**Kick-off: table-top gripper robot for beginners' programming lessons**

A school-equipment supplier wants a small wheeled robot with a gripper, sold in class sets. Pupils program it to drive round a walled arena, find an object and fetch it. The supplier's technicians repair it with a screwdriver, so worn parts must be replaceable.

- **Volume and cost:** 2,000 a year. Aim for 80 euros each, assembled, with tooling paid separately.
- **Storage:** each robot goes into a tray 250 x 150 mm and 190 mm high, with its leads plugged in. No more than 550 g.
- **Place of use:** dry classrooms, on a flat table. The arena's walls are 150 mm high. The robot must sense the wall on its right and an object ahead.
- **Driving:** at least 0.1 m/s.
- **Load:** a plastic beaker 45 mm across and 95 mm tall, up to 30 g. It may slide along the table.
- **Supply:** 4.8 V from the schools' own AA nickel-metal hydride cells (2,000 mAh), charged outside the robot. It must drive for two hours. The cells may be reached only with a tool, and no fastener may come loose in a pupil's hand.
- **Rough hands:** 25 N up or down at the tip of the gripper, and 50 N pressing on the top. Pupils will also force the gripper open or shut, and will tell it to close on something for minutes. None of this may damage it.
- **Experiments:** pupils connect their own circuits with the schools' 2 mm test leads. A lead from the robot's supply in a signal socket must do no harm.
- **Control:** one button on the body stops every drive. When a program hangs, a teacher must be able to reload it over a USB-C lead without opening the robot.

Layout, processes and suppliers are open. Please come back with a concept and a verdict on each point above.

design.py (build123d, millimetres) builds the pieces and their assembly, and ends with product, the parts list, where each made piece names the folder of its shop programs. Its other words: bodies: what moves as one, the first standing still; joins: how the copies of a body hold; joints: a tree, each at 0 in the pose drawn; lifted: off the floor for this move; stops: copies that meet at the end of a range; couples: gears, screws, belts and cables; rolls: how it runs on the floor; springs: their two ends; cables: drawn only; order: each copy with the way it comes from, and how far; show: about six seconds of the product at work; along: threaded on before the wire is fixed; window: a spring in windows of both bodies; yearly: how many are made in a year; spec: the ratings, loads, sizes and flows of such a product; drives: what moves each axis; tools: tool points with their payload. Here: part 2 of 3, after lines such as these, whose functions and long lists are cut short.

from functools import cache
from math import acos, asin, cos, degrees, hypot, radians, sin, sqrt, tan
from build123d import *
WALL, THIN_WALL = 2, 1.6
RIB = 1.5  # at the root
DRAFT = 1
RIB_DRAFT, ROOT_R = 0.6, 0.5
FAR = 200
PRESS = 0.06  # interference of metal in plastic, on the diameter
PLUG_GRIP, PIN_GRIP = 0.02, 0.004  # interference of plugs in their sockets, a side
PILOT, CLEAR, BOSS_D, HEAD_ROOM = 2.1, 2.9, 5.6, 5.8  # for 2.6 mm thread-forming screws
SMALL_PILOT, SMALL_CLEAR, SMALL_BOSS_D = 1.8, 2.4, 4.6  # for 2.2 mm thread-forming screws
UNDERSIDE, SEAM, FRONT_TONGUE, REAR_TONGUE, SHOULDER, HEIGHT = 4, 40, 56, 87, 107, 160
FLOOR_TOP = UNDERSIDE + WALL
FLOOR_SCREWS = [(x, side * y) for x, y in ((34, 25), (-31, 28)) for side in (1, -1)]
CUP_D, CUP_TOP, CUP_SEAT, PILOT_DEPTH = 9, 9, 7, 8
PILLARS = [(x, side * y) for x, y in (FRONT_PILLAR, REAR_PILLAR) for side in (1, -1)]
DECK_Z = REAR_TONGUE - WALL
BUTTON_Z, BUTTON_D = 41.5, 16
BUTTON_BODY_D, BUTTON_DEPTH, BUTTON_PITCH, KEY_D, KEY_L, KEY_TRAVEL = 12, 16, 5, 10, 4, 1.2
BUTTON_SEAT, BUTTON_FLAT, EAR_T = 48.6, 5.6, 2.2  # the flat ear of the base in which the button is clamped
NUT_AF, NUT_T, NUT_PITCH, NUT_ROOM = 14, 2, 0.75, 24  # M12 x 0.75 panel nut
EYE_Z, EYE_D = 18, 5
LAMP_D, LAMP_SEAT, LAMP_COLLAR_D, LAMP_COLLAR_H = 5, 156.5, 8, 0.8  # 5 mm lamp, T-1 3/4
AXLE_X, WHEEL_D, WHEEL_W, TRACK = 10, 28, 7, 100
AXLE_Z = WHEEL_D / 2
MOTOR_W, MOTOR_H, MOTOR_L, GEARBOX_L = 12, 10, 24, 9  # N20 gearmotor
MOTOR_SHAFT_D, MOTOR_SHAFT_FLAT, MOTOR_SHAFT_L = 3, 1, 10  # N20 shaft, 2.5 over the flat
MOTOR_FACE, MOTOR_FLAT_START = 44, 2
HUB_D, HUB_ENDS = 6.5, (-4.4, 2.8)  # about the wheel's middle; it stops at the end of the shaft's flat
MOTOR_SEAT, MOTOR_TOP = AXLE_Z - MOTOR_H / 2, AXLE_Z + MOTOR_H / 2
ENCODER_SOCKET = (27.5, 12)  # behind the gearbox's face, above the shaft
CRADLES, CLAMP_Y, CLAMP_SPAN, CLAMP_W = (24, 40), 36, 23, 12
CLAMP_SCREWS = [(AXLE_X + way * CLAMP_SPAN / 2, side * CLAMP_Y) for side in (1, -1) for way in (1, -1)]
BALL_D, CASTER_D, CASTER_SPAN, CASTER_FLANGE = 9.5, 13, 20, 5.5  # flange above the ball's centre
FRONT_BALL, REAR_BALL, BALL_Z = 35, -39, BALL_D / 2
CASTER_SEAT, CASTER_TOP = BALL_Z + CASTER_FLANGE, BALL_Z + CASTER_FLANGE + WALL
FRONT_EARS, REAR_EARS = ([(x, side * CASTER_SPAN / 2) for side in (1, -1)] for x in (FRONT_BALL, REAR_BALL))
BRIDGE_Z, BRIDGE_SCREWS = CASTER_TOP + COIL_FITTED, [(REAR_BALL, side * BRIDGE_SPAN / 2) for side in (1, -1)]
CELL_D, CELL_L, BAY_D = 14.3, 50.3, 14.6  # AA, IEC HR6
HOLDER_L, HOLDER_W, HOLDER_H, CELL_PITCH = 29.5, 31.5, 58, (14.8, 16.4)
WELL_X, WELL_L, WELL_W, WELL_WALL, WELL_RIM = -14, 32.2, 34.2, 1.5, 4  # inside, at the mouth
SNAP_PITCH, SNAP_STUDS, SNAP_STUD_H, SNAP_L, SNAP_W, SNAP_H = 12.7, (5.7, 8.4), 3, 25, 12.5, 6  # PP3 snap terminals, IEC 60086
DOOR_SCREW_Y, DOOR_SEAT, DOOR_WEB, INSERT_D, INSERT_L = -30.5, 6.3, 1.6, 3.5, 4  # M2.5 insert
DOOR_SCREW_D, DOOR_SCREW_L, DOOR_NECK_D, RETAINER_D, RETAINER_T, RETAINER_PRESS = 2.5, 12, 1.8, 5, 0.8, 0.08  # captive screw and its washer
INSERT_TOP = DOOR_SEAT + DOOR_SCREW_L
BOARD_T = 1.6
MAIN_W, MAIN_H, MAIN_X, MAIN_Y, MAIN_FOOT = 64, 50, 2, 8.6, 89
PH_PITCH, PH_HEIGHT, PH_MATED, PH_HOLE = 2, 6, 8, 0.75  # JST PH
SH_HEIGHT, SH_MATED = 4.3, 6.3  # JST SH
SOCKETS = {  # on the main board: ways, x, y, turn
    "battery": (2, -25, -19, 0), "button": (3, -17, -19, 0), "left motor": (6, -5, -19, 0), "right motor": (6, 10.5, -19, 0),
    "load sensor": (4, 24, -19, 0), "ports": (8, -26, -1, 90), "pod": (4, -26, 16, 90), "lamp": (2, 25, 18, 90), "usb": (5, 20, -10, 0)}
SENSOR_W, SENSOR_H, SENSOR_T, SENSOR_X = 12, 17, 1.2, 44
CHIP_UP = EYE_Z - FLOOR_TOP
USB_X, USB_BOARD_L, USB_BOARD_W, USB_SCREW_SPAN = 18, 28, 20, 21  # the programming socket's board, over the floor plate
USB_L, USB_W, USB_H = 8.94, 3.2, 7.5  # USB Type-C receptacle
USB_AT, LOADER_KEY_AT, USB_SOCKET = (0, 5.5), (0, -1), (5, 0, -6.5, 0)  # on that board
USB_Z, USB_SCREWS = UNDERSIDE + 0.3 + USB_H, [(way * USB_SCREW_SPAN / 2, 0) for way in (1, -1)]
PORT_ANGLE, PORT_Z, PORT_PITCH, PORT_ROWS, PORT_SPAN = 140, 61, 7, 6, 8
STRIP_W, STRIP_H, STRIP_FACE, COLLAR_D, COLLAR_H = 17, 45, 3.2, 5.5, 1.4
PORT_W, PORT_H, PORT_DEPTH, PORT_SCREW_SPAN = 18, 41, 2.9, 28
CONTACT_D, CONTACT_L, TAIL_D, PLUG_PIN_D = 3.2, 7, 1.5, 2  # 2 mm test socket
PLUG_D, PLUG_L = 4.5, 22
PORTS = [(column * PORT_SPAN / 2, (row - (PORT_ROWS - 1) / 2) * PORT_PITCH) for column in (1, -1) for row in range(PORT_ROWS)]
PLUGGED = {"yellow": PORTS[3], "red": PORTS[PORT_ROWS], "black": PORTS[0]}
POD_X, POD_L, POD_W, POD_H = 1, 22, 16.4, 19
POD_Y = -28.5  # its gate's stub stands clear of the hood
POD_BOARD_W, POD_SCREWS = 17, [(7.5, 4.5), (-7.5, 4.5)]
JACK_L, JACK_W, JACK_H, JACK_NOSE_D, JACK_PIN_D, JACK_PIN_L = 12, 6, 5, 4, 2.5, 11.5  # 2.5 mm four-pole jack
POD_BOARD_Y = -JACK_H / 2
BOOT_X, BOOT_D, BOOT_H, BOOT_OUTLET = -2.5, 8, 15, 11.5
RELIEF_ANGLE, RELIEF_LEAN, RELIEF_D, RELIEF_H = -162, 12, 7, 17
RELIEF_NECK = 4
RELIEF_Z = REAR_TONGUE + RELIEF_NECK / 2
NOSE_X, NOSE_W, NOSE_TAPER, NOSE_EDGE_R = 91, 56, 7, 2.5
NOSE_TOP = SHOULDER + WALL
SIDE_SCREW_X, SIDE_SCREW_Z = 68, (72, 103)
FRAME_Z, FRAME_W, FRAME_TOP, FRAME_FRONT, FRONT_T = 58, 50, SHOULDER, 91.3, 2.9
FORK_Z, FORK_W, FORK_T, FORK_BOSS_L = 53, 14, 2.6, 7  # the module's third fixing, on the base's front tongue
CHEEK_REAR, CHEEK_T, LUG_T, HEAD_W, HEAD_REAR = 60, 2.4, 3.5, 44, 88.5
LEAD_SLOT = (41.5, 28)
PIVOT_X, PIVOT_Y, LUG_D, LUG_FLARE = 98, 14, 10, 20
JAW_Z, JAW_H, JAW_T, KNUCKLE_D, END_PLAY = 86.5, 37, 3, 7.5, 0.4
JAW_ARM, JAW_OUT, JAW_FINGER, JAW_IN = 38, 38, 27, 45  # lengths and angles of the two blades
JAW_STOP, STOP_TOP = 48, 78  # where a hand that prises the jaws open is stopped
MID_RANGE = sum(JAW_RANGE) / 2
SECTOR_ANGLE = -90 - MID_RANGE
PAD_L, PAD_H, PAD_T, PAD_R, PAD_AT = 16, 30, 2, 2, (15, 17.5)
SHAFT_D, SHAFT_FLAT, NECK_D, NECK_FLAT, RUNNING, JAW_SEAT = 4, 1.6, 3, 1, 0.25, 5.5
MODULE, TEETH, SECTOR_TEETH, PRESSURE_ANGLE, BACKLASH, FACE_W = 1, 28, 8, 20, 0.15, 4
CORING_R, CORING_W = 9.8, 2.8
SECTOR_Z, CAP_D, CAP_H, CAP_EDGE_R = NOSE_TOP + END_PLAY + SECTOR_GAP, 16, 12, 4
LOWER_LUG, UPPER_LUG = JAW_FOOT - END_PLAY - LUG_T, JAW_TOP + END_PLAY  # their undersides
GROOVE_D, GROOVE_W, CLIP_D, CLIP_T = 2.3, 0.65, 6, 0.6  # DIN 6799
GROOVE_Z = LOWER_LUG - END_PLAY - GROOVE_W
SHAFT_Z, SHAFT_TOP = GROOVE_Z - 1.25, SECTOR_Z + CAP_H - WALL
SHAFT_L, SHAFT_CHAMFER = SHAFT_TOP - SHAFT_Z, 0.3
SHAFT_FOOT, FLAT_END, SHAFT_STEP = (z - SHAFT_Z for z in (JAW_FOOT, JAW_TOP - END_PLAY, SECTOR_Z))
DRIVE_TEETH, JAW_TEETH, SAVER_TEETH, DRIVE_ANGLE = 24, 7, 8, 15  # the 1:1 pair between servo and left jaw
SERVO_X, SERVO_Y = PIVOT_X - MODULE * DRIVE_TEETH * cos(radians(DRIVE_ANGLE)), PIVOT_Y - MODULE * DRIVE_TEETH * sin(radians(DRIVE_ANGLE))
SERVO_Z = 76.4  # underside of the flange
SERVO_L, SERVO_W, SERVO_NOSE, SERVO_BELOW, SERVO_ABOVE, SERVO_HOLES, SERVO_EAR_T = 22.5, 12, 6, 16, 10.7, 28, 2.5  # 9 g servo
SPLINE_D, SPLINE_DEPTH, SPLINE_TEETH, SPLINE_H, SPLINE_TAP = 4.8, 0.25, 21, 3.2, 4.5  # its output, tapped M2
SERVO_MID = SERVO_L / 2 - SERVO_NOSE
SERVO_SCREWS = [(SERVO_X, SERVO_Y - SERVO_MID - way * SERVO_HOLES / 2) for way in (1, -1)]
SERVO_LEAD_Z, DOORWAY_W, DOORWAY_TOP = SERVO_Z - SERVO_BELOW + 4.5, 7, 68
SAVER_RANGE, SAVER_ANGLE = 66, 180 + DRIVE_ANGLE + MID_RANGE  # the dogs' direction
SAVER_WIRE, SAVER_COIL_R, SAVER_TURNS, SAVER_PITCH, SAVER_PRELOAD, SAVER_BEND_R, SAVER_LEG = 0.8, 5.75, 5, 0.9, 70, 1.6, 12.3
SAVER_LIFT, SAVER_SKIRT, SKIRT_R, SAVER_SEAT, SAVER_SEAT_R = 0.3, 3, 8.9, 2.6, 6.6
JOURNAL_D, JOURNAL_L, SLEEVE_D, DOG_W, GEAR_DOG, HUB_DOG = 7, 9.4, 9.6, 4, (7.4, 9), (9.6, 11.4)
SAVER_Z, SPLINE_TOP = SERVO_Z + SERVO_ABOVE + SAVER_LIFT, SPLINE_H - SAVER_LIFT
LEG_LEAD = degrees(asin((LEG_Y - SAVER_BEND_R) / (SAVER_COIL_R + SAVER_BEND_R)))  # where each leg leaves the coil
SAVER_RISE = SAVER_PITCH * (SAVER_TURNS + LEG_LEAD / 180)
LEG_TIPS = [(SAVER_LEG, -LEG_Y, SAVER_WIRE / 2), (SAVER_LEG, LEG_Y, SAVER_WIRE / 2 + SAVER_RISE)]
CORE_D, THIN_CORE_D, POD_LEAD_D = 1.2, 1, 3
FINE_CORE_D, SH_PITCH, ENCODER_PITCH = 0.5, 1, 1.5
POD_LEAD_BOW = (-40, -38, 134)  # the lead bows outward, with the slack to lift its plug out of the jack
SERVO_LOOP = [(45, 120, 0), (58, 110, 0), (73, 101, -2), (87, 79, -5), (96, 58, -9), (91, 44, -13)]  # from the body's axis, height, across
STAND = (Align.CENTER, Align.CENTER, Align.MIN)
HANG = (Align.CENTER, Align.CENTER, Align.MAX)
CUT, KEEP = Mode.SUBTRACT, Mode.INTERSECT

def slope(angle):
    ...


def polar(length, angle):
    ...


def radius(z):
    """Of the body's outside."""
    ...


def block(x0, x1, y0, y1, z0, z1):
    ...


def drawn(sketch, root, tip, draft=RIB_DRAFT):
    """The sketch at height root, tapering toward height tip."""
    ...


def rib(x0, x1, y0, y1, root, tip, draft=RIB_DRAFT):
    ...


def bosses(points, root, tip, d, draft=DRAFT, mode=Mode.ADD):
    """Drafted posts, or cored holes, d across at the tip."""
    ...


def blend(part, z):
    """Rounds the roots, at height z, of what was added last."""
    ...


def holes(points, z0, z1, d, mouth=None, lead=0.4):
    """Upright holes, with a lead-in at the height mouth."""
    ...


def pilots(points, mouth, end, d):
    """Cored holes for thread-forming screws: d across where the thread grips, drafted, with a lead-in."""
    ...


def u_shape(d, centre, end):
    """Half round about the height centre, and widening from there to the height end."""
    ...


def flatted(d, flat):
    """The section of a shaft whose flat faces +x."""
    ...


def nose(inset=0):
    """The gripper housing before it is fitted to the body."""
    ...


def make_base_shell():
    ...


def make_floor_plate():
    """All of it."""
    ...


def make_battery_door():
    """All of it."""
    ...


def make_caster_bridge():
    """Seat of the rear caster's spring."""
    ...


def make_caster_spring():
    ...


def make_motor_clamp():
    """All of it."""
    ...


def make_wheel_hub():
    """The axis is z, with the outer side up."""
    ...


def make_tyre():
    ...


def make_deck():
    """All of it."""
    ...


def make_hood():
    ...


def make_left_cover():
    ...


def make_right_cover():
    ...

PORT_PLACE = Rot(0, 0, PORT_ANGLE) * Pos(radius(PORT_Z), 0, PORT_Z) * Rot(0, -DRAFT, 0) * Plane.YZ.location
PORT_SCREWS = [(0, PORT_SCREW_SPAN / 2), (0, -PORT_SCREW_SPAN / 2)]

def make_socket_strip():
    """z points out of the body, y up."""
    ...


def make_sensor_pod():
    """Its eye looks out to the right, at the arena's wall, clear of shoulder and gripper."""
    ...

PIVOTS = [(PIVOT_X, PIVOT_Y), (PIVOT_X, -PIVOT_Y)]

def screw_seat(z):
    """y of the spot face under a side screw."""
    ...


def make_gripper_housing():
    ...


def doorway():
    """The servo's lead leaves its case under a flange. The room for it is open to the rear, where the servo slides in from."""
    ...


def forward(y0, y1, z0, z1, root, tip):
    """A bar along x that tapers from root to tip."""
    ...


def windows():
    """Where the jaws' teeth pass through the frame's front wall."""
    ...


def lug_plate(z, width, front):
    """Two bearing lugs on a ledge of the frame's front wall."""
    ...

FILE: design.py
@cache
def make_gripper_frame():
    """All of it."""
    floor, rear, front, half = FRAME_Z + WALL, radius(FRAME_Z), FRAME_FRONT, FRAME_W / 2
    stop = PIVOT_X + (half - CHEEK_T - PIVOT_Y) / slope(JAW_OUT + JAW_STOP) - JAW_T / 2
    head = UPPER_LUG + LUG_T + (PIVOT_X - front) * slope(RIB_DRAFT)
    with BuildPart() as part:
        # Cheeks, on which the housing rests, and the front wall, whose head stands in the housing's notch
        for side in (1, -1):
            add(rib(CHEEK_REAR, front + 1, side * (half - CHEEK_T), side * half, floor, FRAME_TOP))
        add(rib(front - FRONT_T, front + 1, -half, half, floor, head))
        add(block(front, FAR, -FAR, FAR, 0, FAR), mode=CUT)
        for side in (1, -1):
            add(block(0, FAR, side * HEAD_W / 2, side * FAR, FRAME_TOP, FAR), mode=CUT)
        add(windows(), mode=CUT)
        with BuildSketch(Plane.XY.offset(FRAME_Z)) as plan:
            with Locations(((rear + front) / 2, 0)):
                Rectangle(front - rear, FRAME_W)
            fillet(plan.vertices().group_by(Axis.X)[0], 2)
        extrude(amount=WALL)
        # Both bearings of each jaw, cored in line by one pin, and the jaws' stops
        for z, width, bore in ((LOWER_LUG, FRAME_W - 0.4, NECK_D), (UPPER_LUG, HEAD_W, SHAFT_D)):
            add(lug_plate(z, width, front + 3))
            holes(PIVOTS, z - 0.1, z + LUG_T + 0.1, bore + RUNNING, z + LUG_T + 0.1, 0.45)
        for side in (1, -1):
            add(forward(side * (half - CHEEK_T), side * (half - 0.2), LOWER_LUG + 0.5, STOP_TOP, front, stop))
        # Fork that lies on the base's front tongue, with a gusset each side of its screw
        fork_end = FORK_Z - 4.5
        add(rib(rear, rear + FORK_T, -FORK_W / 2, FORK_W / 2, FRAME_Z, fork_end, DRAFT))
        with BuildSketch(Plane.YZ.offset(rear - 1)):
            add(u_shape(CLEAR, FORK_Z, fork_end))
        extrude(amount=FORK_T + 2, mode=CUT)
        for side in (1, -1):
            web = rib(rear + 1, rear + FORK_W, side * (FORK_W / 2 - 0.5 - RIB), side * (FORK_W / 2 - 0.5), FRAME_Z, fork_end + 1)
            add(web.split(Plane((rear + FORK_W - 1, 0, FRAME_Z), z_dir=(-0.6, 0, 0.8))))
        # Bosses for the side screws, which end on the housing's inside
        for z in SIDE_SCREW_Z:
            for side in (1, -1):
                with Locations(Plane((SIDE_SCREW_X, side * (half - 1), z), z_dir=(0, side, 0))):
                    Cone(SMALL_BOSS_D / 2 + 0.35, SMALL_BOSS_D / 2 + 0.2, 8, align=STAND)
                    Cylinder(SMALL_PILOT / 2, 16, mode=CUT)
        add(nose() - nose(WALL) & block(0, NOSE_X - 5, -FAR, FAR, 0, FAR), mode=CUT)
        add(block(0, NOSE_X - 5, -FAR, FAR, 0, FAR) - nose(), mode=CUT)
        # Posts for the servo; the left one stands on a shelf over the lead
        x, y = SERVO_SCREWS[1]
        bosses(SERVO_SCREWS[:1], floor, SERVO_Z, SMALL_BOSS_D, RIB_DRAFT)
        blend(part, floor)
        add(rib(x - SMALL_BOSS_D / 2 - 0.25, x + DOORWAY_W / 2 + WALL, y - SMALL_BOSS_D / 2 - 0.2, half - 1, floor, DOORWAY_TOP + WALL))
        bosses([(x, y)], DOORWAY_TOP + WALL, SERVO_Z, SMALL_BOSS_D - 0.2, RIB_DRAFT)
        add(doorway(), mode=CUT)
        pilots(SERVO_SCREWS, SERVO_Z, DOORWAY_TOP, SMALL_PILOT)
        bosses(SERVO_SCREWS[:1], FRAME_Z, DOORWAY_TOP, SMALL_CLEAR, RIB_DRAFT, CUT)
    return part.part


def tooth_flank(teeth, centre, side):
    """Points on one involute flank, from the root to the tip."""
    pitch_r = MODULE * teeth / 2
    base_r = pitch_r * cos(radians(PRESSURE_ANGLE))
    involute = lambda r: degrees(sqrt(r * r - base_r * base_r) / base_r - acos(base_r / r))
    half = 90 / teeth - degrees(BACKLASH / 4 / pitch_r) + involute(pitch_r)
    radii = [base_r + (pitch_r + MODULE - base_r) * k / 4 for k in range(5)]
    return [polar(pitch_r - 1.25 * MODULE, centre + side * half)] + [polar(r, centre + side * (half - involute(r))) for r in radii]


def tooth_angles(teeth, count, middle):
    return [middle + (k - (count - 1) / 2) * 360 / teeth for k in range(count)]


def toothed(teeth, angles):
    """A sector of a wheel with so many teeth."""
    flanks = [(tooth_flank(teeth, angle, -1), tooth_flank(teeth, angle, 1)) for angle in angles]
    with BuildSketch() as outline:
        with BuildLine():
            for rising, falling in flanks:
                for points in (rising, falling):
                    Line(*points[:2])
                    Spline(*points[1:])
                RadiusArc(rising[-1], falling[-1], -rising[-1].length)
            for (_, falling), (rising, _) in zip(flanks, flanks[1:]):
                RadiusArc(falling[0], rising[0], -rising[0].length)
            Polyline(flanks[-1][1][0], (0, 0), flanks[0][0][0])
        make_face()
    return outline.sketch


ELBOW = polar(JAW_ARM, JAW_OUT)
TIP = ELBOW + polar(JAW_FINGER, -JAW_IN)


@cache
def make_jaw():
    """The left jaw about its pivot; turned over, it is the right one."""
    with BuildSketch() as plan:
        with BuildLine():
            FilletPolyline((0, 0), ELBOW, TIP, radius=4)
            offset(amount=JAW_T / 2)
        make_face()
    with BuildPart() as part:
        add(drawn(plan.sketch, 0, JAW_H / 2))
        bosses([(0, 0)], 0, JAW_H / 2, KNUCKLE_D)
        mirror(about=Plane.XY)
        # Teeth for the servo's gear, and the bore with its flat
        extrude(toothed(DRIVE_TEETH, tooth_angles(DRIVE_TEETH, JAW_TEETH, 180 + DRIVE_ANGLE - MID_RANGE)), amount=JAW_T / 2, both=True)
        extrude(flatted(SHAFT_D - PRESS, SHAFT_FLAT - PRESS / 2).rotate(Axis.Z, SECTOR_ANGLE), amount=JAW_H / 2, both=True, mode=CUT)
        flare = (JAW_H - JAW_SEAT) / 2 * slope(RIB_DRAFT) + 0.01
        mouth = flatted(SHAFT_D - PRESS + 2 * flare, SHAFT_FLAT - PRESS / 2 + flare).rotate(Axis.Z, SECTOR_ANGLE)
        for way in (1, -1):
            add(drawn(mouth, way * JAW_H / 2, way * JAW_SEAT / 2), mode=CUT)
            bosses([(0, 0)], way * JAW_H / 2, way * (JAW_H / 2 - 0.4), SHAFT_D + 0.2, 45, CUT)
    return part.part


@cache
def make_jaw_shaft():
    """A hinge pin that goes in from above, with its sector on. Both flats face +x."""
    with BuildPart() as part:
        Cylinder(NECK_D / 2, SHAFT_L, align=STAND)
        with Locations((0, 0, SHAFT_FOOT)):
            Cylinder(SHAFT_D / 2, SHAFT_STEP - SHAFT_FOOT, align=STAND)
        rims = [e for e in part.edges().filter_by(GeomType.CIRCLE) if e.radius > NECK_D / 2 + 0.1 or not 1 < e.center().Z < SHAFT_L - 1]
        chamfer(rims, SHAFT_CHAMFER)
        with BuildSketch(Plane.XY.offset(GROOVE_Z - SHAFT_Z)):
            Circle(SHAFT_D / 2)
            Circle(GROOVE_D / 2, mode=CUT)
        extrude(amount=GROOVE_W, mode=CUT)
        add(block(SHAFT_FLAT, SHAFT_D, -SHAFT_D, SHAFT_D, 0, FLAT_END), mode=CUT)
        add(block(NECK_FLAT, SHAFT_D, -SHAFT_D, SHAFT_D, SHAFT_STEP, SHAFT_L), mode=CUT)
    return part.part


@cache
def cap(inset=0):
    with BuildPart() as part:
        bosses([(0, 0)], 0, CAP_H - inset, CAP_D - 2 * inset)
        fillet(part.edges().sort_by(Axis.Z)[-1], CAP_EDGE_R - inset)
    return part.part


TOOTH_ANGLES = tooth_angles(TEETH, SECTOR_TEETH, 90 / TEETH)


@cache
def sector_coring():
    """Between the cap and the toothed rim."""
    with BuildPart() as part:
        with BuildSketch():
            SlotArc(Edge.make_circle(CORING_R, start_angle=TOOTH_ANGLES[1], end_angle=TOOTH_ANGLES[-2]), CORING_W)
        extrude(amount=FACE_W - THIN_WALL)
    return part.part


@cache
def make_gear_sector():
    """The teeth stand a quarter pitch off the flat, so that two of it mesh."""
    with BuildPart() as part:
        extrude(toothed(TEETH, TOOTH_ANGLES), amount=FACE_W)
        add(sector_coring(), mode=CUT)
        add(cap())
        add(cap(THIN_WALL), mode=CUT)
        bosses([(0, 0)], CAP_H - THIN_WALL, 0, 6.2)
        extrude(flatted(NECK_D - PRESS, NECK_FLAT - PRESS / 2), amount=CAP_H - WALL, mode=CUT)
        bosses([(0, 0)], 0, 0.4, NECK_D - PRESS, 45, CUT)
    return part.part


def spline(grow=0):
    """The section of the servo's output."""
    with BuildSketch() as section:
        Polygon(*[polar(SPLINE_D / 2 + grow - k % 2 * SPLINE_DEPTH, k * 180 / SPLINE_TEETH) for k in range(2 * SPLINE_TEETH)], align=None)
    return section.sketch


def dog(span, root, tip):
    """It is DOG_W wide at the spring's middle."""
    half = DOG_W / 2 + abs(SAVER_SEAT + SAVER_RISE / 2 - root) * slope(RIB_DRAFT) - 0.02
    return rib(*span, -half, half, root, tip)


@cache
def make_saver_hub():
    """It sits on the servo's spline."""
    with BuildPart() as part:
        with BuildSketch(Plane.XY.offset(JOURNAL_L)):
            Circle(SAVER_SEAT_R)
            Rectangle(HUB_DOG[1], DOG_W + 0.4, align=(Align.MIN, Align.CENTER))
        extrude(amount=WALL)
        with BuildSketch(Plane.XY.offset(JOURNAL_L)):  # keeps the coil down
            Circle(SAVER_SEAT_R)
            Circle(SLEEVE_D / 2 + 0.4, mode=CUT)
        extrude(amount=-1)
        add(dog(HUB_DOG, JOURNAL_L, 0))
        bosses([(0, 0)], JOURNAL_L, 0, JOURNAL_D, RIB_DRAFT)
        chamfer(part.edges(Select.LAST).sort_by(Axis.Z)[0], 0.3)
        extrude(spline(0.03), amount=SPLINE_TOP, mode=CUT)
        bosses([(0, 0)], 0, 0.4, SPLINE_D - 2 * SPLINE_DEPTH, 45, CUT)
        bosses([(0, 0)], JOURNAL_L + WALL, SPLINE_TOP + THIN_WALL, 4.4, RIB_DRAFT, CUT)
        holes([(0, 0)], SPLINE_TOP, JOURNAL_L, 2.2)
    return part.part


@cache
def make_saver_gear():
    """It runs on the hub."""
    teeth = toothed(DRIVE_TEETH, tooth_angles(DRIVE_TEETH, SAVER_TEETH, 180))
    root_r, top = MODULE * (DRIVE_TEETH / 2 - 1.25), JOURNAL_L - 0.2
    with BuildPart() as part:
        with BuildSketch():
            Circle(root_r - 0.05)
            for way in (1, -1):
                side = polar(DOG_W / 2 - 0.07, way * (SAVER_RANGE + 90))
                Polygon(*[(0, 0), (CAP_D, 0), side + polar(CAP_D, way * SAVER_RANGE), side][::way], align=None, mode=CUT)
            Circle(hypot(GEAR_DOG[1], DOG_W / 2) + 0.1)
            add(teeth)
        extrude(amount=THIN_WALL)
        with BuildSketch():  # the teeth reach down beside the servo's tower
            add(teeth)
            Circle(SKIRT_R, mode=CUT)
        extrude(amount=-SAVER_SKIRT)
        bosses([(0, 0)], THIN_WALL, SAVER_SEAT, 2 * SAVER_SEAT_R - 0.6)
        bosses([(0, 0)], SAVER_SEAT, top, SLEEVE_D - 0.1, RIB_DRAFT)
        add(dog(GEAR_DOG, THIN_WALL, top))
        bosses([(0, 0)], top, 0, JOURNAL_D + 0.2, RIB_DRAFT, CUT)
        bosses([(0, 0)], top, top - 0.4, JOURNAL_D + 0.3, 45, CUT)
    return part.part


@cache
def make_saver_spring():
    """Its legs straddle both dogs, and whichever way they part they wind it tighter."""
    with BuildPart() as part:
        with BuildSketch():
            Circle(SAVER_COIL_R + SAVER_WIRE / 2)
            Circle(SAVER_COIL_R - SAVER_WIRE / 2 - 0.02, mode=CUT)
        extrude(amount=SAVER_RISE + SAVER_WIRE + 0.02)
        for way, (x, y, z) in zip((-1, 1), LEG_TIPS):
            knee, coil = (polar(r, way * LEG_LEAD) + (0, 0, z + 0.01) for r in (SAVER_COIL_R + SAVER_BEND_R, SAVER_COIL_R))
            with BuildLine() as path:
                leg = Line((x, y, knee.Z), (knee.X, y, knee.Z))
                TangentArc(leg @ 1, coil, tangent=(-1, 0, 0))
            with BuildSketch(Plane(leg @ 0, z_dir=(-1, 0, 0))):
                Circle(SAVER_WIRE / 2)
            sweep(path=path.wire())
    return part.part


@cache
def make_grip_pad():
    with BuildPart() as part:
        with BuildSketch():
            RectangleRounded(PAD_L, PAD_H, PAD_R)
        extrude(amount=PAD_T)
    return part.part



def socket_holes(ways, x, y, turn):
    with Locations(Location((x, y), turn)):
        with GridLocations(PH_PITCH, 0, ways, 1):
            Circle(PH_HOLE / 2, mode=CUT)


@cache
def make_main_board():
    with BuildPart() as part:
        with BuildSketch():
            RectangleRounded(MAIN_W, MAIN_H, 1)
            for socket in SOCKETS.values():
                socket_holes(*socket)
        extrude(amount=BOARD_T)
    return part.part


PORT_SOCKET = (8, 0, 0, -90)


@cache
def make_port_board():
    with BuildPart() as part:
        with BuildSketch():
            RectangleRounded(PORT_W, PORT_H, 1)
            with Locations(*PORTS):
                Circle(TAIL_D / 2 + 0.1, mode=CUT)
            with Locations(*PORT_SCREWS):
                Circle(SMALL_CLEAR / 2, mode=CUT)
            socket_holes(*PORT_SOCKET)
        extrude(amount=BOARD_T)
    return part.part


@cache
def make_sensor_board():
    """The origin lies under the chip."""
    with BuildPart() as part:
        with BuildSketch():
            with Locations((0, SENSOR_H / 2 - CHIP_UP)):
                RectangleRounded(SENSOR_W, SENSOR_H, 0.5)
        extrude(amount=SENSOR_T)
    return part.part


@cache
def make_pod_board():
    """The origin lies at the middle of its lower edge."""
    with BuildPart() as part:
        with BuildSketch():
            RectangleRounded(POD_BOARD_W, SENSOR_H, 0.5, align=(Align.CENTER, Align.MIN))
        extrude(amount=SENSOR_T)
    return part.part


@cache
def make_usb_board():
    with BuildPart() as part:
        with BuildSketch():
            RectangleRounded(USB_BOARD_L, USB_BOARD_W, 1)
            with Locations(*USB_SCREWS):
                Circle(SMALL_CLEAR / 2, mode=CUT)
            socket_holes(*USB_SOCKET)
        extrude(amount=BOARD_T)
    return part.part


# Bought parts, to their catalogue sizes

@cache
def make_screw(d, length, head_d, head_h, point=0.8):
    """Pan head with a cross recess."""
    with BuildPart() as part:
        with BuildSketch(Plane.XZ) as section:
            tip = d / 10 if point > 0.5 else d * 0.38
            Polygon((0, -length), (tip, -length), (d / 2, d * point - length), (d / 2, 0), (head_d / 2, 0), (head_d / 2, head_h), (0, head_h), align=None)
            fillet(section.vertices().group_by(Axis.Y)[-1].sort_by(Axis.X)[-1], head_h / 2)
        revolve(axis=Axis.Z)
        with BuildSketch(Plane.XY.offset(head_h)):
            Rectangle(d, d / 4)
            Rectangle(d / 4, d)
        extrude(amount=-head_h * 0.6, mode=CUT)
    return part.part


@cache
def make_door_screw():
    """Captive: a neck between its head and its thread."""
    with BuildPart() as part:
        add(make_screw(DOOR_SCREW_D, DOOR_SCREW_L, 5, 2.1, 0.12))
        with BuildSketch():
            Circle(DOOR_SCREW_D)
            Circle(DOOR_NECK_D / 2, mode=CUT)
        extrude(amount=INSERT_L - DOOR_SCREW_L, mode=CUT)
    return part.part


@cache
def make_door_washer():
    """Tapped: once the screw's thread has run through it, the neck slides in it."""
    with BuildPart() as part:
        Cylinder(RETAINER_D / 2, RETAINER_T, align=STAND)
        Cylinder(DOOR_SCREW_D / 2, RETAINER_T, align=STAND, mode=CUT)
    return part.part


@cache
def make_shaft_clip():
    with BuildPart() as part:
        with BuildSketch():
            Circle(CLIP_D / 2)
            Circle(GROOVE_D / 2, mode=CUT)
            Rectangle(CLIP_D, 1.94, align=(Align.MAX, Align.CENTER), mode=CUT)
        extrude(amount=CLIP_T)
    return part.part


@cache
def make_insert():
    with BuildPart() as part:
        Cylinder(INSERT_D / 2, INSERT_L, align=HANG)
        Cylinder(2.5 / 2, INSERT_L, align=HANG, mode=CUT)
    return part.part


@cache
def make_gearbox():
    """Three plates on two posts, with the spur train between them. The shaft points along +z."""
    with BuildPart() as part:
        with Locations((0, 0, 0), (0, 0, -4), (0, 0, 1 - GEARBOX_L)):
            Box(MOTOR_W, MOTOR_H, 1, align=HANG)
        with Locations((4.7, 3.7), (-4.7, -3.7)):
            Cylinder(1, GEARBOX_L, align=HANG)
        with Locations((0, 0, -1)):
            Cylinder(3.6, 2.4, align=HANG)
        with Locations((-2.8, 2, -5), (2.8, -2, -5)):
            Cylinder(2.7, 3, align=HANG)
        Cylinder(2, 0.7, align=STAND)
        holes([(0, 0)], -3, 0.7, MOTOR_SHAFT_D + 0.04)
    return part.part


@cache
def make_motor():
    with BuildPart() as part:
        with BuildSketch(Plane.XY.offset(-GEARBOX_L)):
            Circle(MOTOR_W / 2)
            Rectangle(MOTOR_W, MOTOR_H, mode=KEEP)
        extrude(amount=GEARBOX_L - MOTOR_L)
    return part.part


@cache
def make_encoder():
    """Board on the motor's tags, with two Hall sensors, the magnet disc and a six-way socket."""
    depth, up = ENCODER_SOCKET
    with BuildPart() as part:
        with Locations((0, 0, -MOTOR_L)):
            Cylinder(2.5, 0.5, align=HANG)
            Cylinder(0.5, 5, align=HANG)
        add(block(-MOTOR_W / 2, MOTOR_W / 2, -3.4, up, -MOTOR_L - 1.5, -MOTOR_L - 0.5))
        with Locations((2.8, 2.2, -MOTOR_L - 1.5), (-2.8, 2.2, -MOTOR_L - 1.5)):
            Box(2.9, 1.6, 1, align=HANG)
        with Locations((0, 0, -MOTOR_L - 3)):
            Cylinder(4.5, 2, align=HANG)
        add(block(-5.25, 5.25, up - 6, up, -depth - 2, -MOTOR_L - 1.5))
    return part.part


@cache
def make_motor_shaft():
    with BuildPart() as part:
        with Locations((0, 0, -2.95)):
            Cylinder(MOTOR_SHAFT_D / 2, MOTOR_SHAFT_L + 2.95, align=STAND)
        chamfer(part.edges().sort_by(Axis.Z)[-1], 0.3)
        add(block(MOTOR_SHAFT_FLAT, 2, -2, 2, MOTOR_FLAT_START, MOTOR_SHAFT_L), mode=CUT)
    return part.part


@cache
def make_wheel_ring():
    """Push-on ring; its four prongs bite on the shaft."""
    bore = MOTOR_SHAFT_D / 2 - PLUG_GRIP
    with BuildPart() as part:
        with BuildSketch(Plane.XZ):
            Polygon((2.6, 0), (4, 0), (4, 0.25), (2.65, 0.25), (bore, 0.7), (bore, 0.45), align=None)
        revolve(axis=Axis.Z)
        with PolarLocations(1.7, 4, 45):
            Box(1.8, 0.6, 2, mode=CUT)
    return part.part


@cache
def make_caster():
    """The origin is the ball's centre."""
    with BuildPart() as part:
        with Locations((0, 0, -2.2)):
            Cylinder(CASTER_D / 2, CASTER_FLANGE + WALL + 2.2, align=STAND)
        chamfer(part.edges().sort_by(Axis.Z)[0], 0.8)
        with BuildSketch(Plane.XY.offset(CASTER_FLANGE)):
            SlotCenterToCenter(CASTER_SPAN, 6, rotation=90)
        extrude(amount=WALL)
        holes([(0, CASTER_SPAN / 2), (0, -CASTER_SPAN / 2)], CASTER_FLANGE, CASTER_FLANGE + WALL, CLEAR)
        Sphere(BALL_D / 2 + 0.05, mode=CUT)
    return part.part


@cache
def make_caster_ball():
    with BuildPart() as part:
        Sphere(BALL_D / 2)
    return part.part


CELLS = [(i * CELL_PITCH[0] / 2, j * CELL_PITCH[1] / 2, i * j) for i in (1, -1) for j in (1, -1)]  # x, y, plus up or down
END_PLATE, SPRING_L = 1.5, 3.2
STUD_L = HOLDER_H - 2 * END_PLATE - SPRING_L - CELL_L


@cache
def make_cell_holder():
    with BuildPart() as part:
        with BuildSketch():
            RectangleRounded(HOLDER_L, HOLDER_W, 2)
        extrude(amount=HOLDER_H)
        with BuildSketch(Plane.XY.offset(END_PLATE)):
            with Locations(*[(x, y) for x, y, way in CELLS]):
                Circle(BAY_D / 2)
            with Locations(*[(x * 1.5, y * 2) for x, y, way in CELLS]):
                Rectangle(BAY_D + CELL_PITCH[0] / 2, CELL_PITCH[1])
        extrude(amount=HOLDER_H - 2 * END_PLATE, mode=CUT)
        for x, y, way in CELLS:
            low, high = (END_PLATE, HOLDER_H - END_PLATE)[::way]
            bosses([(x, y)], low, low + way * SPRING_L, 5, 20)
            bosses([(x, y)], high, high - way * STUD_L, 4, 20)
        for way, d in zip((1, -1), SNAP_STUDS):
            with Locations((0, way * SNAP_PITCH / 2, HOLDER_H)):
                Cylinder(d / 2, SNAP_STUD_H, align=STAND)
        holes([(0, -SNAP_PITCH / 2)], HOLDER_H + 0.5, HOLDER_H + SNAP_STUD_H, SNAP_STUDS[0])
    return part.part


@cache
def make_battery_snap():
    """A stud and a socket, so that it goes on one way round only. The origin lies on the holder."""
    with BuildPart() as part:
        with BuildSketch(Plane.XY.offset(SNAP_STUD_H + 0.5)):
            SlotOverall(SNAP_L, SNAP_W, rotation=90)
        extrude(amount=SNAP_H - SNAP_STUD_H - 0.5)
        for way, d in zip((-1, 1), SNAP_STUDS):
            with Locations((0, way * SNAP_PITCH / 2, 0.5)):
                Cylinder(d / 2 + PIN_GRIP, SNAP_STUD_H, align=STAND)
        holes([(0, SNAP_PITCH / 2)], 0.5, SNAP_STUD_H, SNAP_STUDS[0] - 2 * PIN_GRIP)
    return part.part


@cache
def make_cell():
    with BuildPart() as part:
        Cylinder(CELL_D / 2, CELL_L - 1.2, align=STAND)
        chamfer(part.edges().filter_by(GeomType.CIRCLE), 0.4)
        Cylinder(2.55, CELL_L, align=STAND)
    return part.part


@cache
def make_servo():
    """The origin lies on the output's axis, under the flange."""
    with BuildPart() as part:
        with Locations((SERVO_MID, 0, -SERVO_BELOW)):
            Box(SERVO_L, SERVO_W, 22.7, align=STAND)
        fillet(part.edges().filter_by(Axis.Z), 0.8)
        with Locations((SERVO_MID, 0, 0)):
            Box(SERVO_HOLES + 4.4, SERVO_W, SERVO_EAR_T, align=STAND)
        Cylinder(5.9, SERVO_ABOVE, align=STAND)
        with Locations((6, 0)):
            Cylinder(2.6, SERVO_ABOVE, align=STAND)
        holes([(SERVO_Y - y, 0) for x, y in SERVO_SCREWS], 0, SERVO_EAR_T, 2.3)
        holes([(0, 0)], 5, SERVO_ABOVE, SPLINE_D + 0.05)
    return part.part


@cache
def make_servo_output():
    with BuildPart() as part:
        with Locations((0, 0, 5.05)):
            Cylinder(SPLINE_D / 2, SERVO_ABOVE - 5.05, align=STAND)
        with BuildSketch(Plane.XY.offset(SERVO_ABOVE)):
            add(spline())
        extrude(amount=SPLINE_H)
        holes([(0, 0)], SERVO_ABOVE + SPLINE_H - SPLINE_TAP, SERVO_ABOVE + SPLINE_H, 2)
    return part.part


@cache
def make_button():
    """z points out of the body; the origin lies under the bezel."""
    with BuildPart() as part:
        Cylinder(BUTTON_D / 2, 1.2, align=STAND)
        chamfer(part.edges().sort_by(Axis.Z)[-1], 0.4)
        extrude(flatted(BUTTON_BODY_D, BUTTON_FLAT), amount=3 - BUTTON_DEPTH)
        with GridLocations(BUTTON_PITCH, 0, 2, 1):
            Box(0.6, 2.8, BUTTON_DEPTH, align=HANG)
        holes([(0, 0)], -KEY_L - KEY_TRAVEL, 1.2, KEY_D + 0.1)
    return part.part


@cache
def make_button_nut():
    with BuildPart() as part:
        with BuildSketch():
            RegularPolygon(NUT_AF / 2, 6, major_radius=False)
            Circle(BUTTON_BODY_D / 2, mode=CUT)
        extrude(amount=NUT_T)
    return part.part


@cache
def make_button_key():
    with BuildPart() as part:
        with Locations((0, 0, -KEY_L)):
            Cylinder(KEY_D / 2, KEY_L + 1.8, align=STAND)
        fillet(part.edges().sort_by(Axis.Z)[-1], 0.5)
    return part.part


@cache
def make_lamp():
    with BuildPart() as part:
        Cylinder(LAMP_D / 2, 8.6, align=STAND)
        fillet(part.edges().sort_by(Axis.Z)[-1], LAMP_D / 2 - 0.1)
        Cylinder(2.9, 1, align=STAND)
        with Locations((1.25, 0), (-1.25, 0)):
            Box(0.5, 0.5, 4, align=HANG)
    return part.part


@cache
def make_socket(ways):
    """JST PH top-entry socket; the notch keys the plug."""
    half = (ways - 1) * PH_PITCH / 2
    with BuildPart() as part:
        add(block(-half - 1.95, half + 1.95, -2.8, 1.7, 0, PH_HEIGHT))
        add(block(-half - 1.45, half + 1.45, -2.3, 1.2, 1, PH_HEIGHT), mode=CUT)
        add(block(-half + 0.3, half - 0.3, 1.2, 1.7, 2, PH_HEIGHT), mode=CUT)
        with GridLocations(PH_PITCH, 0, ways, 1):
            Cylinder(0.3, 3.4, align=HANG)
    return part.part


@cache
def make_plug(ways):
    half = (ways - 1) * PH_PITCH / 2
    with BuildPart() as part:
        add(block(-half - 1.45 - PLUG_GRIP, half + 1.45 + PLUG_GRIP, -2.3 - PLUG_GRIP, 1.2 + PLUG_GRIP, 1, PH_HEIGHT))
        add(block(-half + 0.4, half - 0.4, 1.2, 1.7, 2.2, PH_HEIGHT))
        add(block(-half - 1.9, half + 1.9, -2.8, 1.7, PH_HEIGHT, PH_MATED))
    return part.part

@cache
def make_sensor_socket():
    with BuildPart() as part:
        Box(6, 2.9, SH_HEIGHT, align=STAND)
        with Locations((0, 0, 1)):
            Box(5, 1.9, SH_HEIGHT, align=STAND, mode=CUT)
    return part.part


@cache
def make_sensor_plug():
    with BuildPart() as part:
        add(block(-2.5 - PLUG_GRIP, 2.5 + PLUG_GRIP, -0.95 - PLUG_GRIP, 0.95 + PLUG_GRIP, 1, SH_HEIGHT))
        add(block(-3, 3, -1.4, 1.4, SH_HEIGHT, SH_MATED))
    return part.part


@cache
def make_contact():
    with BuildPart() as part:
        Cylinder(CONTACT_D / 2, CONTACT_L, align=STAND)
        Cylinder(TAIL_D / 2, BOARD_T + 0.4, align=HANG)
        holes([(0, 0)], 0.7, CONTACT_L, PLUG_PIN_D, CONTACT_L, 0.3)
    return part.part


@cache
def make_test_plug():
    with BuildPart() as part:
        Cylinder(PLUG_D / 2, PLUG_L, align=STAND)
        chamfer(part.edges().sort_by(Axis.Z)[-1], 1.2)
        Cylinder(PLUG_PIN_D / 2 + PIN_GRIP, 6, align=HANG)
        chamfer(part.edges().sort_by(Axis.Z)[0], 0.4)
    return part.part


@cache
def make_usb_socket():
    with BuildPart() as part:
        with BuildSketch():
            RectangleRounded(USB_L, USB_W, 1.3)
        extrude(amount=USB_H)
        with BuildSketch(Plane.XY.offset(USB_H)):
            SlotOverall(8.34, 2.56)
        extrude(amount=-6.2, mode=CUT)
        Box(6.69, 0.7, USB_H - 0.5, align=STAND)
    return part.part


@cache
def make_pod_jack():
    """The origin lies on the plug's axis, at the root of the nose."""
    with BuildPart() as part:
        Box(JACK_W, JACK_H, JACK_L, align=HANG)
        Cylinder(JACK_NOSE_D / 2, POD_H - SENSOR_H, align=STAND)
        holes([(0, 0)], 1 - JACK_L, POD_H - SENSOR_H, JACK_PIN_D, POD_H - SENSOR_H, 0.3)
    return part.part


@cache
def make_pod_plug():
    """Right-angle jack plug, moulded on the pod's lead, which leaves toward -x."""
    with BuildPart() as part:
        Cylinder(BOOT_D / 2, BOOT_H, align=STAND)
        fillet(part.edges().sort_by(Axis.Z)[-1], 2.5)
        with Locations(Plane((0, 0, BOOT_OUTLET), z_dir=(-1, 0, 0))):
            Cone(2.8, 2, BOOT_D, align=STAND)
        Cylinder(JACK_PIN_D / 2 + PIN_GRIP, JACK_PIN_L, align=HANG)
        chamfer(part.edges().sort_by(Axis.Z)[0], 0.6)
    return part.part


RELIEF_STEM = Pos(RELIEF_D / 2 + 0.2, 0, 0) * Rot(-RELIEF_LEAN, 0, 0)


@cache
def make_lead_relief():
    """Right-angle strain relief, moulded on the same lead where its sheath ends; x points out of the body."""
    half = RELIEF_NECK / 2
    with BuildPart() as part:
        with Locations(RELIEF_STEM * Pos(0, 0, -3.5)):
            Cylinder(RELIEF_D / 2, RELIEF_H + 3.5, align=STAND)
        fillet(part.edges().filter_by(GeomType.CIRCLE), 1.5)
        add(block(-WALL - 1, RELIEF_D / 2, -half, half, -half, half))
        add(block(-WALL - 1.6, -WALL - 0.1, -half - 0.8, half + 0.8, -half - 0.8, half + 0.8))
    return part.part


# Where the pieces stand

FLIP = Rot(180, 0, 0)
SIDES = (1, -1)
MOTOR_PLACES = [Plane((AXLE_X, side * MOTOR_FACE, AXLE_Z), x_dir=(-side, 0, 0), z_dir=(0, side, 0)).location for side in SIDES]
WHEEL_PLACES = [place * Pos(0, 0, TRACK / 2 - MOTOR_FACE) for place in MOTOR_PLACES]
HOLDER_PLACE = Pos(WELL_X, 0, FLOOR_TOP)
CELL_PLACES = [HOLDER_PLACE * Pos(x, y, HOLDER_H / 2) * Rot(90 - 90 * way, 0, 0) * Pos(0, 0, END_PLATE + SPRING_L - HOLDER_H / 2) for x, y, way in CELLS]
MAIN_PLACE = Pos(MAIN_X, MAIN_Y, MAIN_FOOT + MAIN_H / 2) * Plane.XZ.location
PORT_BOARD_PLACE = PORT_PLACE * Pos(0, 0, -PORT_DEPTH) * Rot(0, 180, 0)
SOCKET_PLACES = {name: (ways, MAIN_PLACE * Location((x, y, BOARD_T), turn)) for name, (ways, x, y, turn) in SOCKETS.items()}
SOCKET_PLACES["port board"] = (PORT_SOCKET[0], PORT_BOARD_PLACE * Location((0, 0, BOARD_T), PORT_SOCKET[3]))
USB_PLACE = Plane((USB_X, 0, USB_Z + BOARD_T), x_dir=(0, 1, 0), z_dir=(0, 0, -1)).location
SOCKET_PLACES["usb board"] = (USB_SOCKET[0], USB_PLACE * Pos(USB_SOCKET[1:3]) * FLIP)
POD_PLACE = Pos(POD_X, POD_Y, SHOULDER)
SENSOR_PLACE = Pos(SENSOR_X, 0, EYE_Z) * Plane.YZ.location
BOOT_PLACE = POD_PLACE * Pos(BOOT_X, 0, POD_H)
RELIEF_PLACE = Rot(0, 0, RELIEF_ANGLE) * Pos(radius(RELIEF_Z), 0, RELIEF_Z)
BUTTON_PLACE = Pos(0, -BUTTON_SEAT, BUTTON_Z) * Plane.XZ.location
PLUG_PLACES = {colour: PORT_PLACE * Pos(x, y, STRIP_FACE + COLLAR_H) for colour, (x, y) in PLUGGED.items()}
JAW_PLACES = [Pos(PIVOT_X, PIVOT_Y, JAW_Z), Pos(PIVOT_X, -PIVOT_Y, JAW_Z) * FLIP]
SHAFT_TURNS = [Pos(PIVOT_X, side * PIVOT_Y) * Rot(0, 0, side * SECTOR_ANGLE) for side in SIDES]
PAD_PLACES = [jaw * Pos(start) * Rot(0, 0, angle) * Pos(at, 0.05 - JAW_T / 2) * Plane.XZ.location
              for jaw in JAW_PLACES for start, angle, at in zip((Vector(), ELBOW), (JAW_OUT, -JAW_IN), PAD_AT)]
SERVO_PLACE = Pos(SERVO_X, SERVO_Y, SERVO_Z) * Rot(0, 0, -90)
SAVER_PLACE = Pos(SERVO_X, SERVO_Y, SAVER_Z) * Rot(0, 0, SAVER_ANGLE)
SAVER_SPRING_PLACE = SAVER_PLACE * Pos(0, 0, SAVER_SEAT)
FORK_SCREW_PLACE = Pos(radius(FRAME_Z) + FORK_T - (FRAME_Z - FORK_Z - BOSS_D / 2) * slope(DRAFT), 0, FORK_Z) * Plane.YZ.location
SIDE_SCREW_PLACES = [Plane((SIDE_SCREW_X, side * screw_seat(z), z), z_dir=(0, side, 0)).location for side in SIDES for z in SIDE_SCREW_Z]


def with_ways(ways):
    return [place for n, place in SOCKET_PLACES.values() if n == ways]


if __name__ == "__main__":
    screw, long_screw = make_screw(2.6, 8, 4.9, 2.16), make_screw(2.6, 13, 4.9, 2.16)
    small_screw, short_screw = (make_screw(2.2, length, 4.2, 1.83) for length in (8, 6))
    assembly = Compound(children=[
        Location() * make_base_shell(),  # Base shell-1
        Location() * make_floor_plate(),  # Floor plate-1
        Location() * make_battery_door(),  # Battery door-1
        Location() * make_deck(),  # Deck-1
        Location() * make_hood(),  # Hood-1
        Location() * make_left_cover(),  # Left cover-1
        Location() * make_right_cover(),  # Right cover-1
        *[place * make_gearbox() for place in MOTOR_PLACES],  # Gearbox
        *[place * make_motor() for place in MOTOR_PLACES],  # Motor
        *[place * make_encoder() for place in MOTOR_PLACES],  # Encoder
        *[place * make_motor_shaft() for place in MOTOR_PLACES],  # Motor shaft
        *[place * make_wheel_hub() for place in WHEEL_PLACES],  # Wheel hub
        *[place * make_tyre() for place in WHEEL_PLACES],  # Tyre
        *[place * Pos(0, 0, HUB_ENDS[1]) * make_wheel_ring() for place in WHEEL_PLACES],  # Wheel ring
        *[Pos(AXLE_X, side * CLAMP_Y, MOTOR_TOP) * make_motor_clamp() for side in SIDES],  # Motor clamp
        *[Pos(x, 0, BALL_Z) * make_caster() for x in (FRONT_BALL, REAR_BALL)],  # Caster
        *[Pos(x, 0, BALL_Z) * make_caster_ball() for x in (FRONT_BALL, REAR_BALL)],  # Caster ball
        Pos(REAR_BALL, 0, CASTER_TOP) * make_caster_spring(),  # Caster spring-1
        Pos(REAR_BALL, 0, BRIDGE_Z) * make_caster_bridge(),  # Caster bridge-1
        HOLDER_PLACE * make_cell_holder(),  # Cell holder-1
        HOLDER_PLACE * Pos(0, 0, HOLDER_H) * make_battery_snap(),  # Battery snap-1
        *[place * make_cell() for place in CELL_PLACES],  # Cell
        Pos(WELL_X, DOOR_SCREW_Y, INSERT_TOP) * make_insert(),  # Door insert-1
        Pos(WELL_X, DOOR_SCREW_Y, DOOR_SEAT) * FLIP * make_door_screw(),  # Door screw-1
        Pos(WELL_X, DOOR_SCREW_Y, DOOR_SEAT + DOOR_WEB) * make_door_washer(),  # Door washer-1
        BUTTON_PLACE * make_button(),  # Power button-1
        BUTTON_PLACE * make_button_key(),  # Button key-1
        BUTTON_PLACE * Pos(0, 0, -EAR_T - NUT_T) * make_button_nut(),  # Button nut-1
        Pos(0, 0, LAMP_SEAT - 1) * make_lamp(),  # Lamp-1
        MAIN_PLACE * make_main_board(),  # Main board-1
        PORT_BOARD_PLACE * make_port_board(),  # Port board-1
        SENSOR_PLACE * make_sensor_board(),  # Sensor board-1
        POD_PLACE * Pos(0, POD_BOARD_Y, 0) * Plane.XZ.location * make_pod_board(),  # Pod board-1
        USB_PLACE * make_usb_board(),  # USB board-1
        USB_PLACE * Pos(*USB_AT, BOARD_T) * make_usb_socket(),  # USB socket-1
        *[place * make_socket(2) for place in with_ways(2)],  # Two-way socket
        *[place * make_socket(3) for place in with_ways(3)],  # Three-way socket
        *[place * make_socket(4) for place in with_ways(4)],  # Four-way socket
        *[place * make_socket(5) for place in with_ways(5)],  # Five-way socket
        *[place * make_socket(6) for place in with_ways(6)],  # Six-way socket
        *[place * make_socket(8) for place in with_ways(8)],  # Eight-way socket
        *[place * make_plug(2) for place in with_ways(2)],  # Two-way plug
        *[place * make_plug(3) for place in with_ways(3)],  # Three-way plug
        *[place * make_plug(4) for place in with_ways(4)],  # Four-way plug
        *[place * make_plug(5) for place in with_ways(5)],  # Five-way plug
        *[place * make_plug(6) for place in with_ways(6)],  # Six-way plug
        *[place * make_plug(8) for place in with_ways(8)],  # Eight-way plug
        SENSOR_PLACE * FLIP * make_sensor_socket(),  # Sensor socket-1
        SENSOR_PLACE * FLIP * make_sensor_plug(),  # Sensor plug-1
        PORT_PLACE * make_socket_strip(),  # Socket strip-1
        *[PORT_PLACE * Pos(x, y, -PORT_DEPTH) * make_contact() for x, y in PORTS],  # Port contact
        PLUG_PLACES["yellow"] * make_test_plug(),  # Yellow plug-1
        PLUG_PLACES["red"] * make_test_plug(),  # Red plug-1
        PLUG_PLACES["black"] * make_test_plug(),  # Black plug-1
        POD_PLACE * make_sensor_pod(),  # Sensor pod-1
        POD_PLACE * Pos(BOOT_X, 0, SENSOR_H) * make_pod_jack(),  # Pod jack-1
        BOOT_PLACE * make_pod_plug(),  # Pod plug-1
        RELIEF_PLACE * make_lead_relief(),  # Lead relief-1
        Location() * make_gripper_housing(),  # Gripper housing-1
        Location() * make_gripper_frame(),  # Gripper frame-1
        SERVO_PLACE * make_servo(),  # Servo-1
        SAVER_PLACE * Pos(0, 0, SERVO_Z - SAVER_Z) * make_servo_output(),  # Servo output-1
        SAVER_PLACE * make_saver_hub(),  # Saver hub-1
        SAVER_PLACE * make_saver_gear(),  # Saver gear-1
        SAVER_SPRING_PLACE * make_saver_spring(),  # Saver spring-1
        SAVER_PLACE * Pos(0, 0, SPLINE_TOP + THIN_WALL) * make_screw(2, 5, 4, 1.6, 0.12),  # Saver screw-1
        *[place * make_jaw() for place in JAW_PLACES],  # Jaw
        *[turn * Pos(0, 0, SHAFT_Z) * make_jaw_shaft() for turn in SHAFT_TURNS],  # Jaw shaft
        *[turn * Pos(0, 0, SECTOR_Z) * make_gear_sector() for turn in SHAFT_TURNS],  # Gear sector
        *[Pos(x, y, GROOVE_Z) * make_shaft_clip() for x, y in PIVOTS],  # Shaft clip
        *[place * make_grip_pad() for place in PAD_PLACES],  # Grip pad
        *[Pos(x, y, DECK_Z - WALL) * FLIP * long_screw for x, y in PILLARS],  # Body screw
        *[Pos(x, y, CUP_SEAT) * FLIP * screw for x, y in FLOOR_SCREWS],  # Floor screw
        *[Pos(x, y, MOTOR_TOP + WALL) * screw for x, y in CLAMP_SCREWS],  # Clamp screw
        *[Pos(x, y, z) * screw for ears, z in ((FRONT_EARS, CASTER_TOP), (BRIDGE_SCREWS, BRIDGE_Z + WALL)) for x, y in ears],  # Caster screw
        *[USB_PLACE * Pos(x, y) * FLIP * short_screw for x, y in USB_SCREWS],  # USB screw
        *[Pos(x, y, NOSE_TOP) * screw for x, y in PILLARS[:2]],  # Gripper screw
        FORK_SCREW_PLACE * screw,  # Fork screw-1
        *[place * small_screw for place in SIDE_SCREW_PLACES],  # Side screw
        *[Pos(x, y, SERVO_Z + SERVO_EAR_T) * small_screw for x, y in SERVO_SCREWS],  # Servo screw
        *[POD_PLACE * Pos(x, y, -WALL) * FLIP * small_screw for x, y in POD_SCREWS],  # Pod screw
        *[PORT_BOARD_PLACE * Pos(x, y, BOARD_T) * short_screw for x, y in PORT_SCREWS],  # Port screw
    ])


def copies(name, count, first=1):
    return [f"{name}-{k}" for k in range(first, first + count)]


def made(name, material, finish):
    return {name: {"folder": name.lower().replace(" ", "_"), "material": material, "finish": finish}}


def bought(name, what, finish, material, grams, **more):
    return {name: {"bought": what, "finish": finish, "material": material, "grams": grams, **more}}


def thread(male, d, pitch, start, end):
    """Along the piece's z."""
    return [{"male": male, "d": d, "pitch": pitch, "from": [0, 0, start], "to": [0, 0, end]}]


def put(names, way, travel):
    return {"put": names if isinstance(names, list) else [names], "from": list(way), "travel": travel}


def pointing(place, way=(0, 0, 1)):
    """A direction of a placed piece, in the robot's frame."""
    return (place * Pos(way)).position - place.position


UP, DOWN, AHEAD, BEHIND, LEFT, RIGHT = (0, 0, 1), (0, 0, -1), (1, 0, 0), (-1, 0, 0), (0, 1, 0), (0, -1, 0)
OUTWARD = pointing(PORT_PLACE)
GREY, BLUE, RED, BLACK, PALE = "#4b4e4c plastic", "#14488f plastic", "#c22d1c plastic", "#141414 plastic", "#c4c7c0 plastic"
GEARMOTOR = "N20 gear motor 6 V 0.7 A, 210:1, with Hall encoder"
SERVO = "9 g micro servo 4.8 V 0.65 A, 0.15 N m, with lead"
CASTER = "ball caster 9.5 mm, flanged"
BUTTON = "latching push switch for a 12 mm hole, 16 mm bezel, 12 V 3 A"
WAYS = {2: "Two", 3: "Three", 4: "Four", 5: "Five", 6: "Six", 8: "Eight"}
CONNECTORS = {name: f"{WAYS[ways]}-way {{}}-{with_ways(ways).index(place) + 1}" for name, (ways, place) in SOCKET_PLACES.items()}
MAIN_SOCKETS, MAIN_PLUGS = ([CONNECTORS[name].format(kind) for name in SOCKETS] for kind in ("socket", "plug"))
TEST_PLUGS = [f"{colour.title()} plug-1" for colour in PLUGGED]


def spot(place, x=0, y=0, z=0):
    return (place * Pos(x, y, z)).position


def lead(d, colour, *corners):
    """A cable that rounds the corners of its way; it runs through the middle of each leg."""
    legs = [(Vector(a), Vector(b)) for a, b in zip(corners, corners[1:])]
    points = [legs[0][0], *[(a + b) / 2 for a, b in legs[1:-1]], legs[-1][1]]
    return {"d": d, "finish": f"{colour} rubber", "through": [["body", point, (b - a).normalized()] for point, (a, b) in zip(points, legs)]}


def loom(d, colours, *corners):
    """Cores side by side. Each corner comes with the step from one core to the next."""
    offsets = [k - (len(colours) - 1) / 2 for k in range(len(colours))]
    return [lead(d, colour, *[Vector(corner) + k * Vector(step) for corner, step in corners]) for k, colour in zip(offsets, colours)]


def leaving(place, face, run, pitch, y=0):
    """A loom's first two corners: on a plug's face, and run in front of it."""
    return [(spot(place, 0, y, face + out), pointing(place, (pitch, 0, 0))) for out in (0, run)]


def into(name, run, mitre=0, pitch=PH_PITCH):
    """A loom's last two corners, at a plug on a board; mitre staggers the cores where they bend edgewise."""
    face, (corner, step) = leaving(SOCKET_PLACES[name][1], PH_MATED, run, pitch, -0.55)
    return [(corner, step + (0, mitre, 0)), face]


def abreast(step, *corners):
    return [(corner, step) for corner in corners]


def from_below(name, run, pitch=PH_PITCH):
    """Gathered, up through a window in the deck, and into a plug on the main board."""
    corner = into(name, run)[0][0]
    return [(corner - (0, 0, 2 * run), (CORE_D + 0.1, 0, 0)), *into(name, run, pitch=pitch)]


def folded(ends, levels):
    """A lead's slack, laid to and fro between two places in the plan, one level above the other."""
    middle = (Vector(ends[0]) + Vector(ends[1])) / 2
    return [Vector(at) + (0, 0, z) for k, z in enumerate(levels) for at in (ends[k % 2], middle, ends[1 - k % 2])]


def motor_loom(k, name):
    """With folds between the pillars, so that the floor plate can be let down and unplugged."""
    x, y, z = spot(MOTOR_PLACES[k], 0, ENCODER_SOCKET[1], -ENCODER_SOCKET[0])
    corners = (x, y, z), (x, y, 40), *folded([(x, y), (x, SIDES[k] * 41)], (50, 60, 70)), (x, SIDES[k] * 41, 79)
    return loom(CORE_D, MOTOR_CORES, *abreast((ENCODER_PITCH, 0, 0), *corners), *from_below(name, 8))


def behind(r, z, across=0):
    """A point r from the body's axis, straight out from the socket strip."""
    return spot(Rot(0, 0, PORT_ANGLE), r, across, z)


def servo_core(k, colour, plug, *hook):
    """Out of the gripper, over the left shoulder, and in a loose loop to its plug."""
    x, y, side = LEAD_SLOT[0] + 1.5, LEAD_SLOT[1] + k * CORE_D, k * CORE_D
    out = Vector(SERVO_X + side, SERVO_Y + SERVO_NOSE, SERVO_LEAD_Z)
    turn = out + (0, 4 * CORE_D + side, 0)
    return lead(CORE_D, colour, out, turn, (CHEEK_REAR - 7, turn.Y, turn.Z), (CHEEK_REAR - 7, turn.Y, 78 - side / 3), (x, y, 97 - side / 3),
                (x, y, NOSE_TOP + 7), (x - 19, y + 1, NOSE_TOP + 9),
                (-15, y, 121), *[behind(r + side / 2, z + side / 2, across - side * 0.7) for r, z, across in SERVO_LOOP], *hook,
                spot(PLUG_PLACES[plug], z=PLUG_L + 4), spot(PLUG_PLACES[plug], z=PLUG_L))


POWER_CORES, SENSOR_CORES = ["red", "black"], ["red", "yellow", "blue", "black"]
MOTOR_CORES, PORT_CORES = ["red", "white", "blue", "green", "yellow", "black"], ["red", "black", "yellow", "green", "blue", "white", "orange", "grey"]
USB_CORES = ["green", "white", "black", "blue", "black"]
SNAP_OUTLET = (WELL_X - SNAP_W / 2, 0, FLOOR_TOP + HOLDER_H + SNAP_H - 1.2)
POD_LEAD = [*[spot(BOOT_PLACE, -BOOT_D - out, 0, BOOT_OUTLET) for out in (0, 8)], POD_LEAD_BOW,
            *[spot(RELIEF_PLACE * RELIEF_STEM, z=RELIEF_H + up) for up in (13, 0)]]


def drive_steps(k):
    out = pointing(MOTOR_PLACES[k - 1])
    return [{"group": f"wheel {k}", "steps": [{"put": [f"Wheel hub-{k}"]}, put(f"Tyre-{k}", out, 12)]},
            {"group": f"drive {k}", "steps": [{"put": [f"Gearbox-{k}", f"Motor-{k}", f"Encoder-{k}", f"Motor shaft-{k}"]}, put(f"@wheel {k}", out, 15),
                                              put(f"Wheel ring-{k}", out, 5)]}]


def jaw_steps(k):
    """A jaw with its pads, and its shaft with the sector pressed on."""
    pads = [put(f"Grip pad-{n}", pointing(PAD_PLACES[n - 1]), 4) for n in (2 * k - 1, 2 * k)]
    return [{"group": f"jaw {k}", "steps": [{"put": [f"Jaw-{k}"]}, *pads]},
            {"group": f"shaft {k}", "steps": [{"put": [f"Jaw shaft-{k}"]}, put(f"Gear sector-{k}", UP, 15)]}]


def hinge_steps(k):
    """The jaw goes between the frame's lugs and its shaft down through all three. With the clip off, the shaft is pushed out again."""
    return [put(f"@jaw {k}", polar(1, SIDES[k - 1] * DRIVE_ANGLE), 25), put(f"@shaft {k}", UP, 55), put(f"Shaft clip-{k}", AHEAD, 10)]


product = {
    "name": "Teaching robot with gripper",
    "yearly": 2000,
    "pieces": {
        **made("Base shell", "ABS", GREY), **made("Floor plate", "ABS", GREY), **made("Battery door", "ABS", GREY), **made("Deck", "ABS", GREY),
        **made("Hood", "ABS", BLUE), **made("Left cover", "ABS", BLUE), **made("Right cover", "ABS", BLUE),
        **made("Socket strip", "ABS", BLACK), **made("Sensor pod", "ABS", BLACK),
        **made("Motor clamp", "PA6", BLACK), **made("Wheel hub", "acetal (POM)", "white plastic"), **made("Tyre", "rubber NR", "black rubber"),
        **made("Gripper housing", "ABS", RED), **made("Gripper frame", "ABS", RED), **made("Jaw", "ABS", "#a9aca2 plastic"),
        **made("Gear sector", "acetal (POM)", "white plastic"), **made("Jaw shaft", "stainless steel 303", "stainless steel"),
        **made("Saver hub", "PA6", BLACK), **made("Saver gear", "acetal (POM)", "white plastic"), **made("Saver spring", "stainless spring steel 301", "stainless steel"),
        **made("Caster bridge", "ABS", GREY), **made("Caster spring", "spring steel", "steel"), **made("Grip pad", "foam", "light grey foam"),
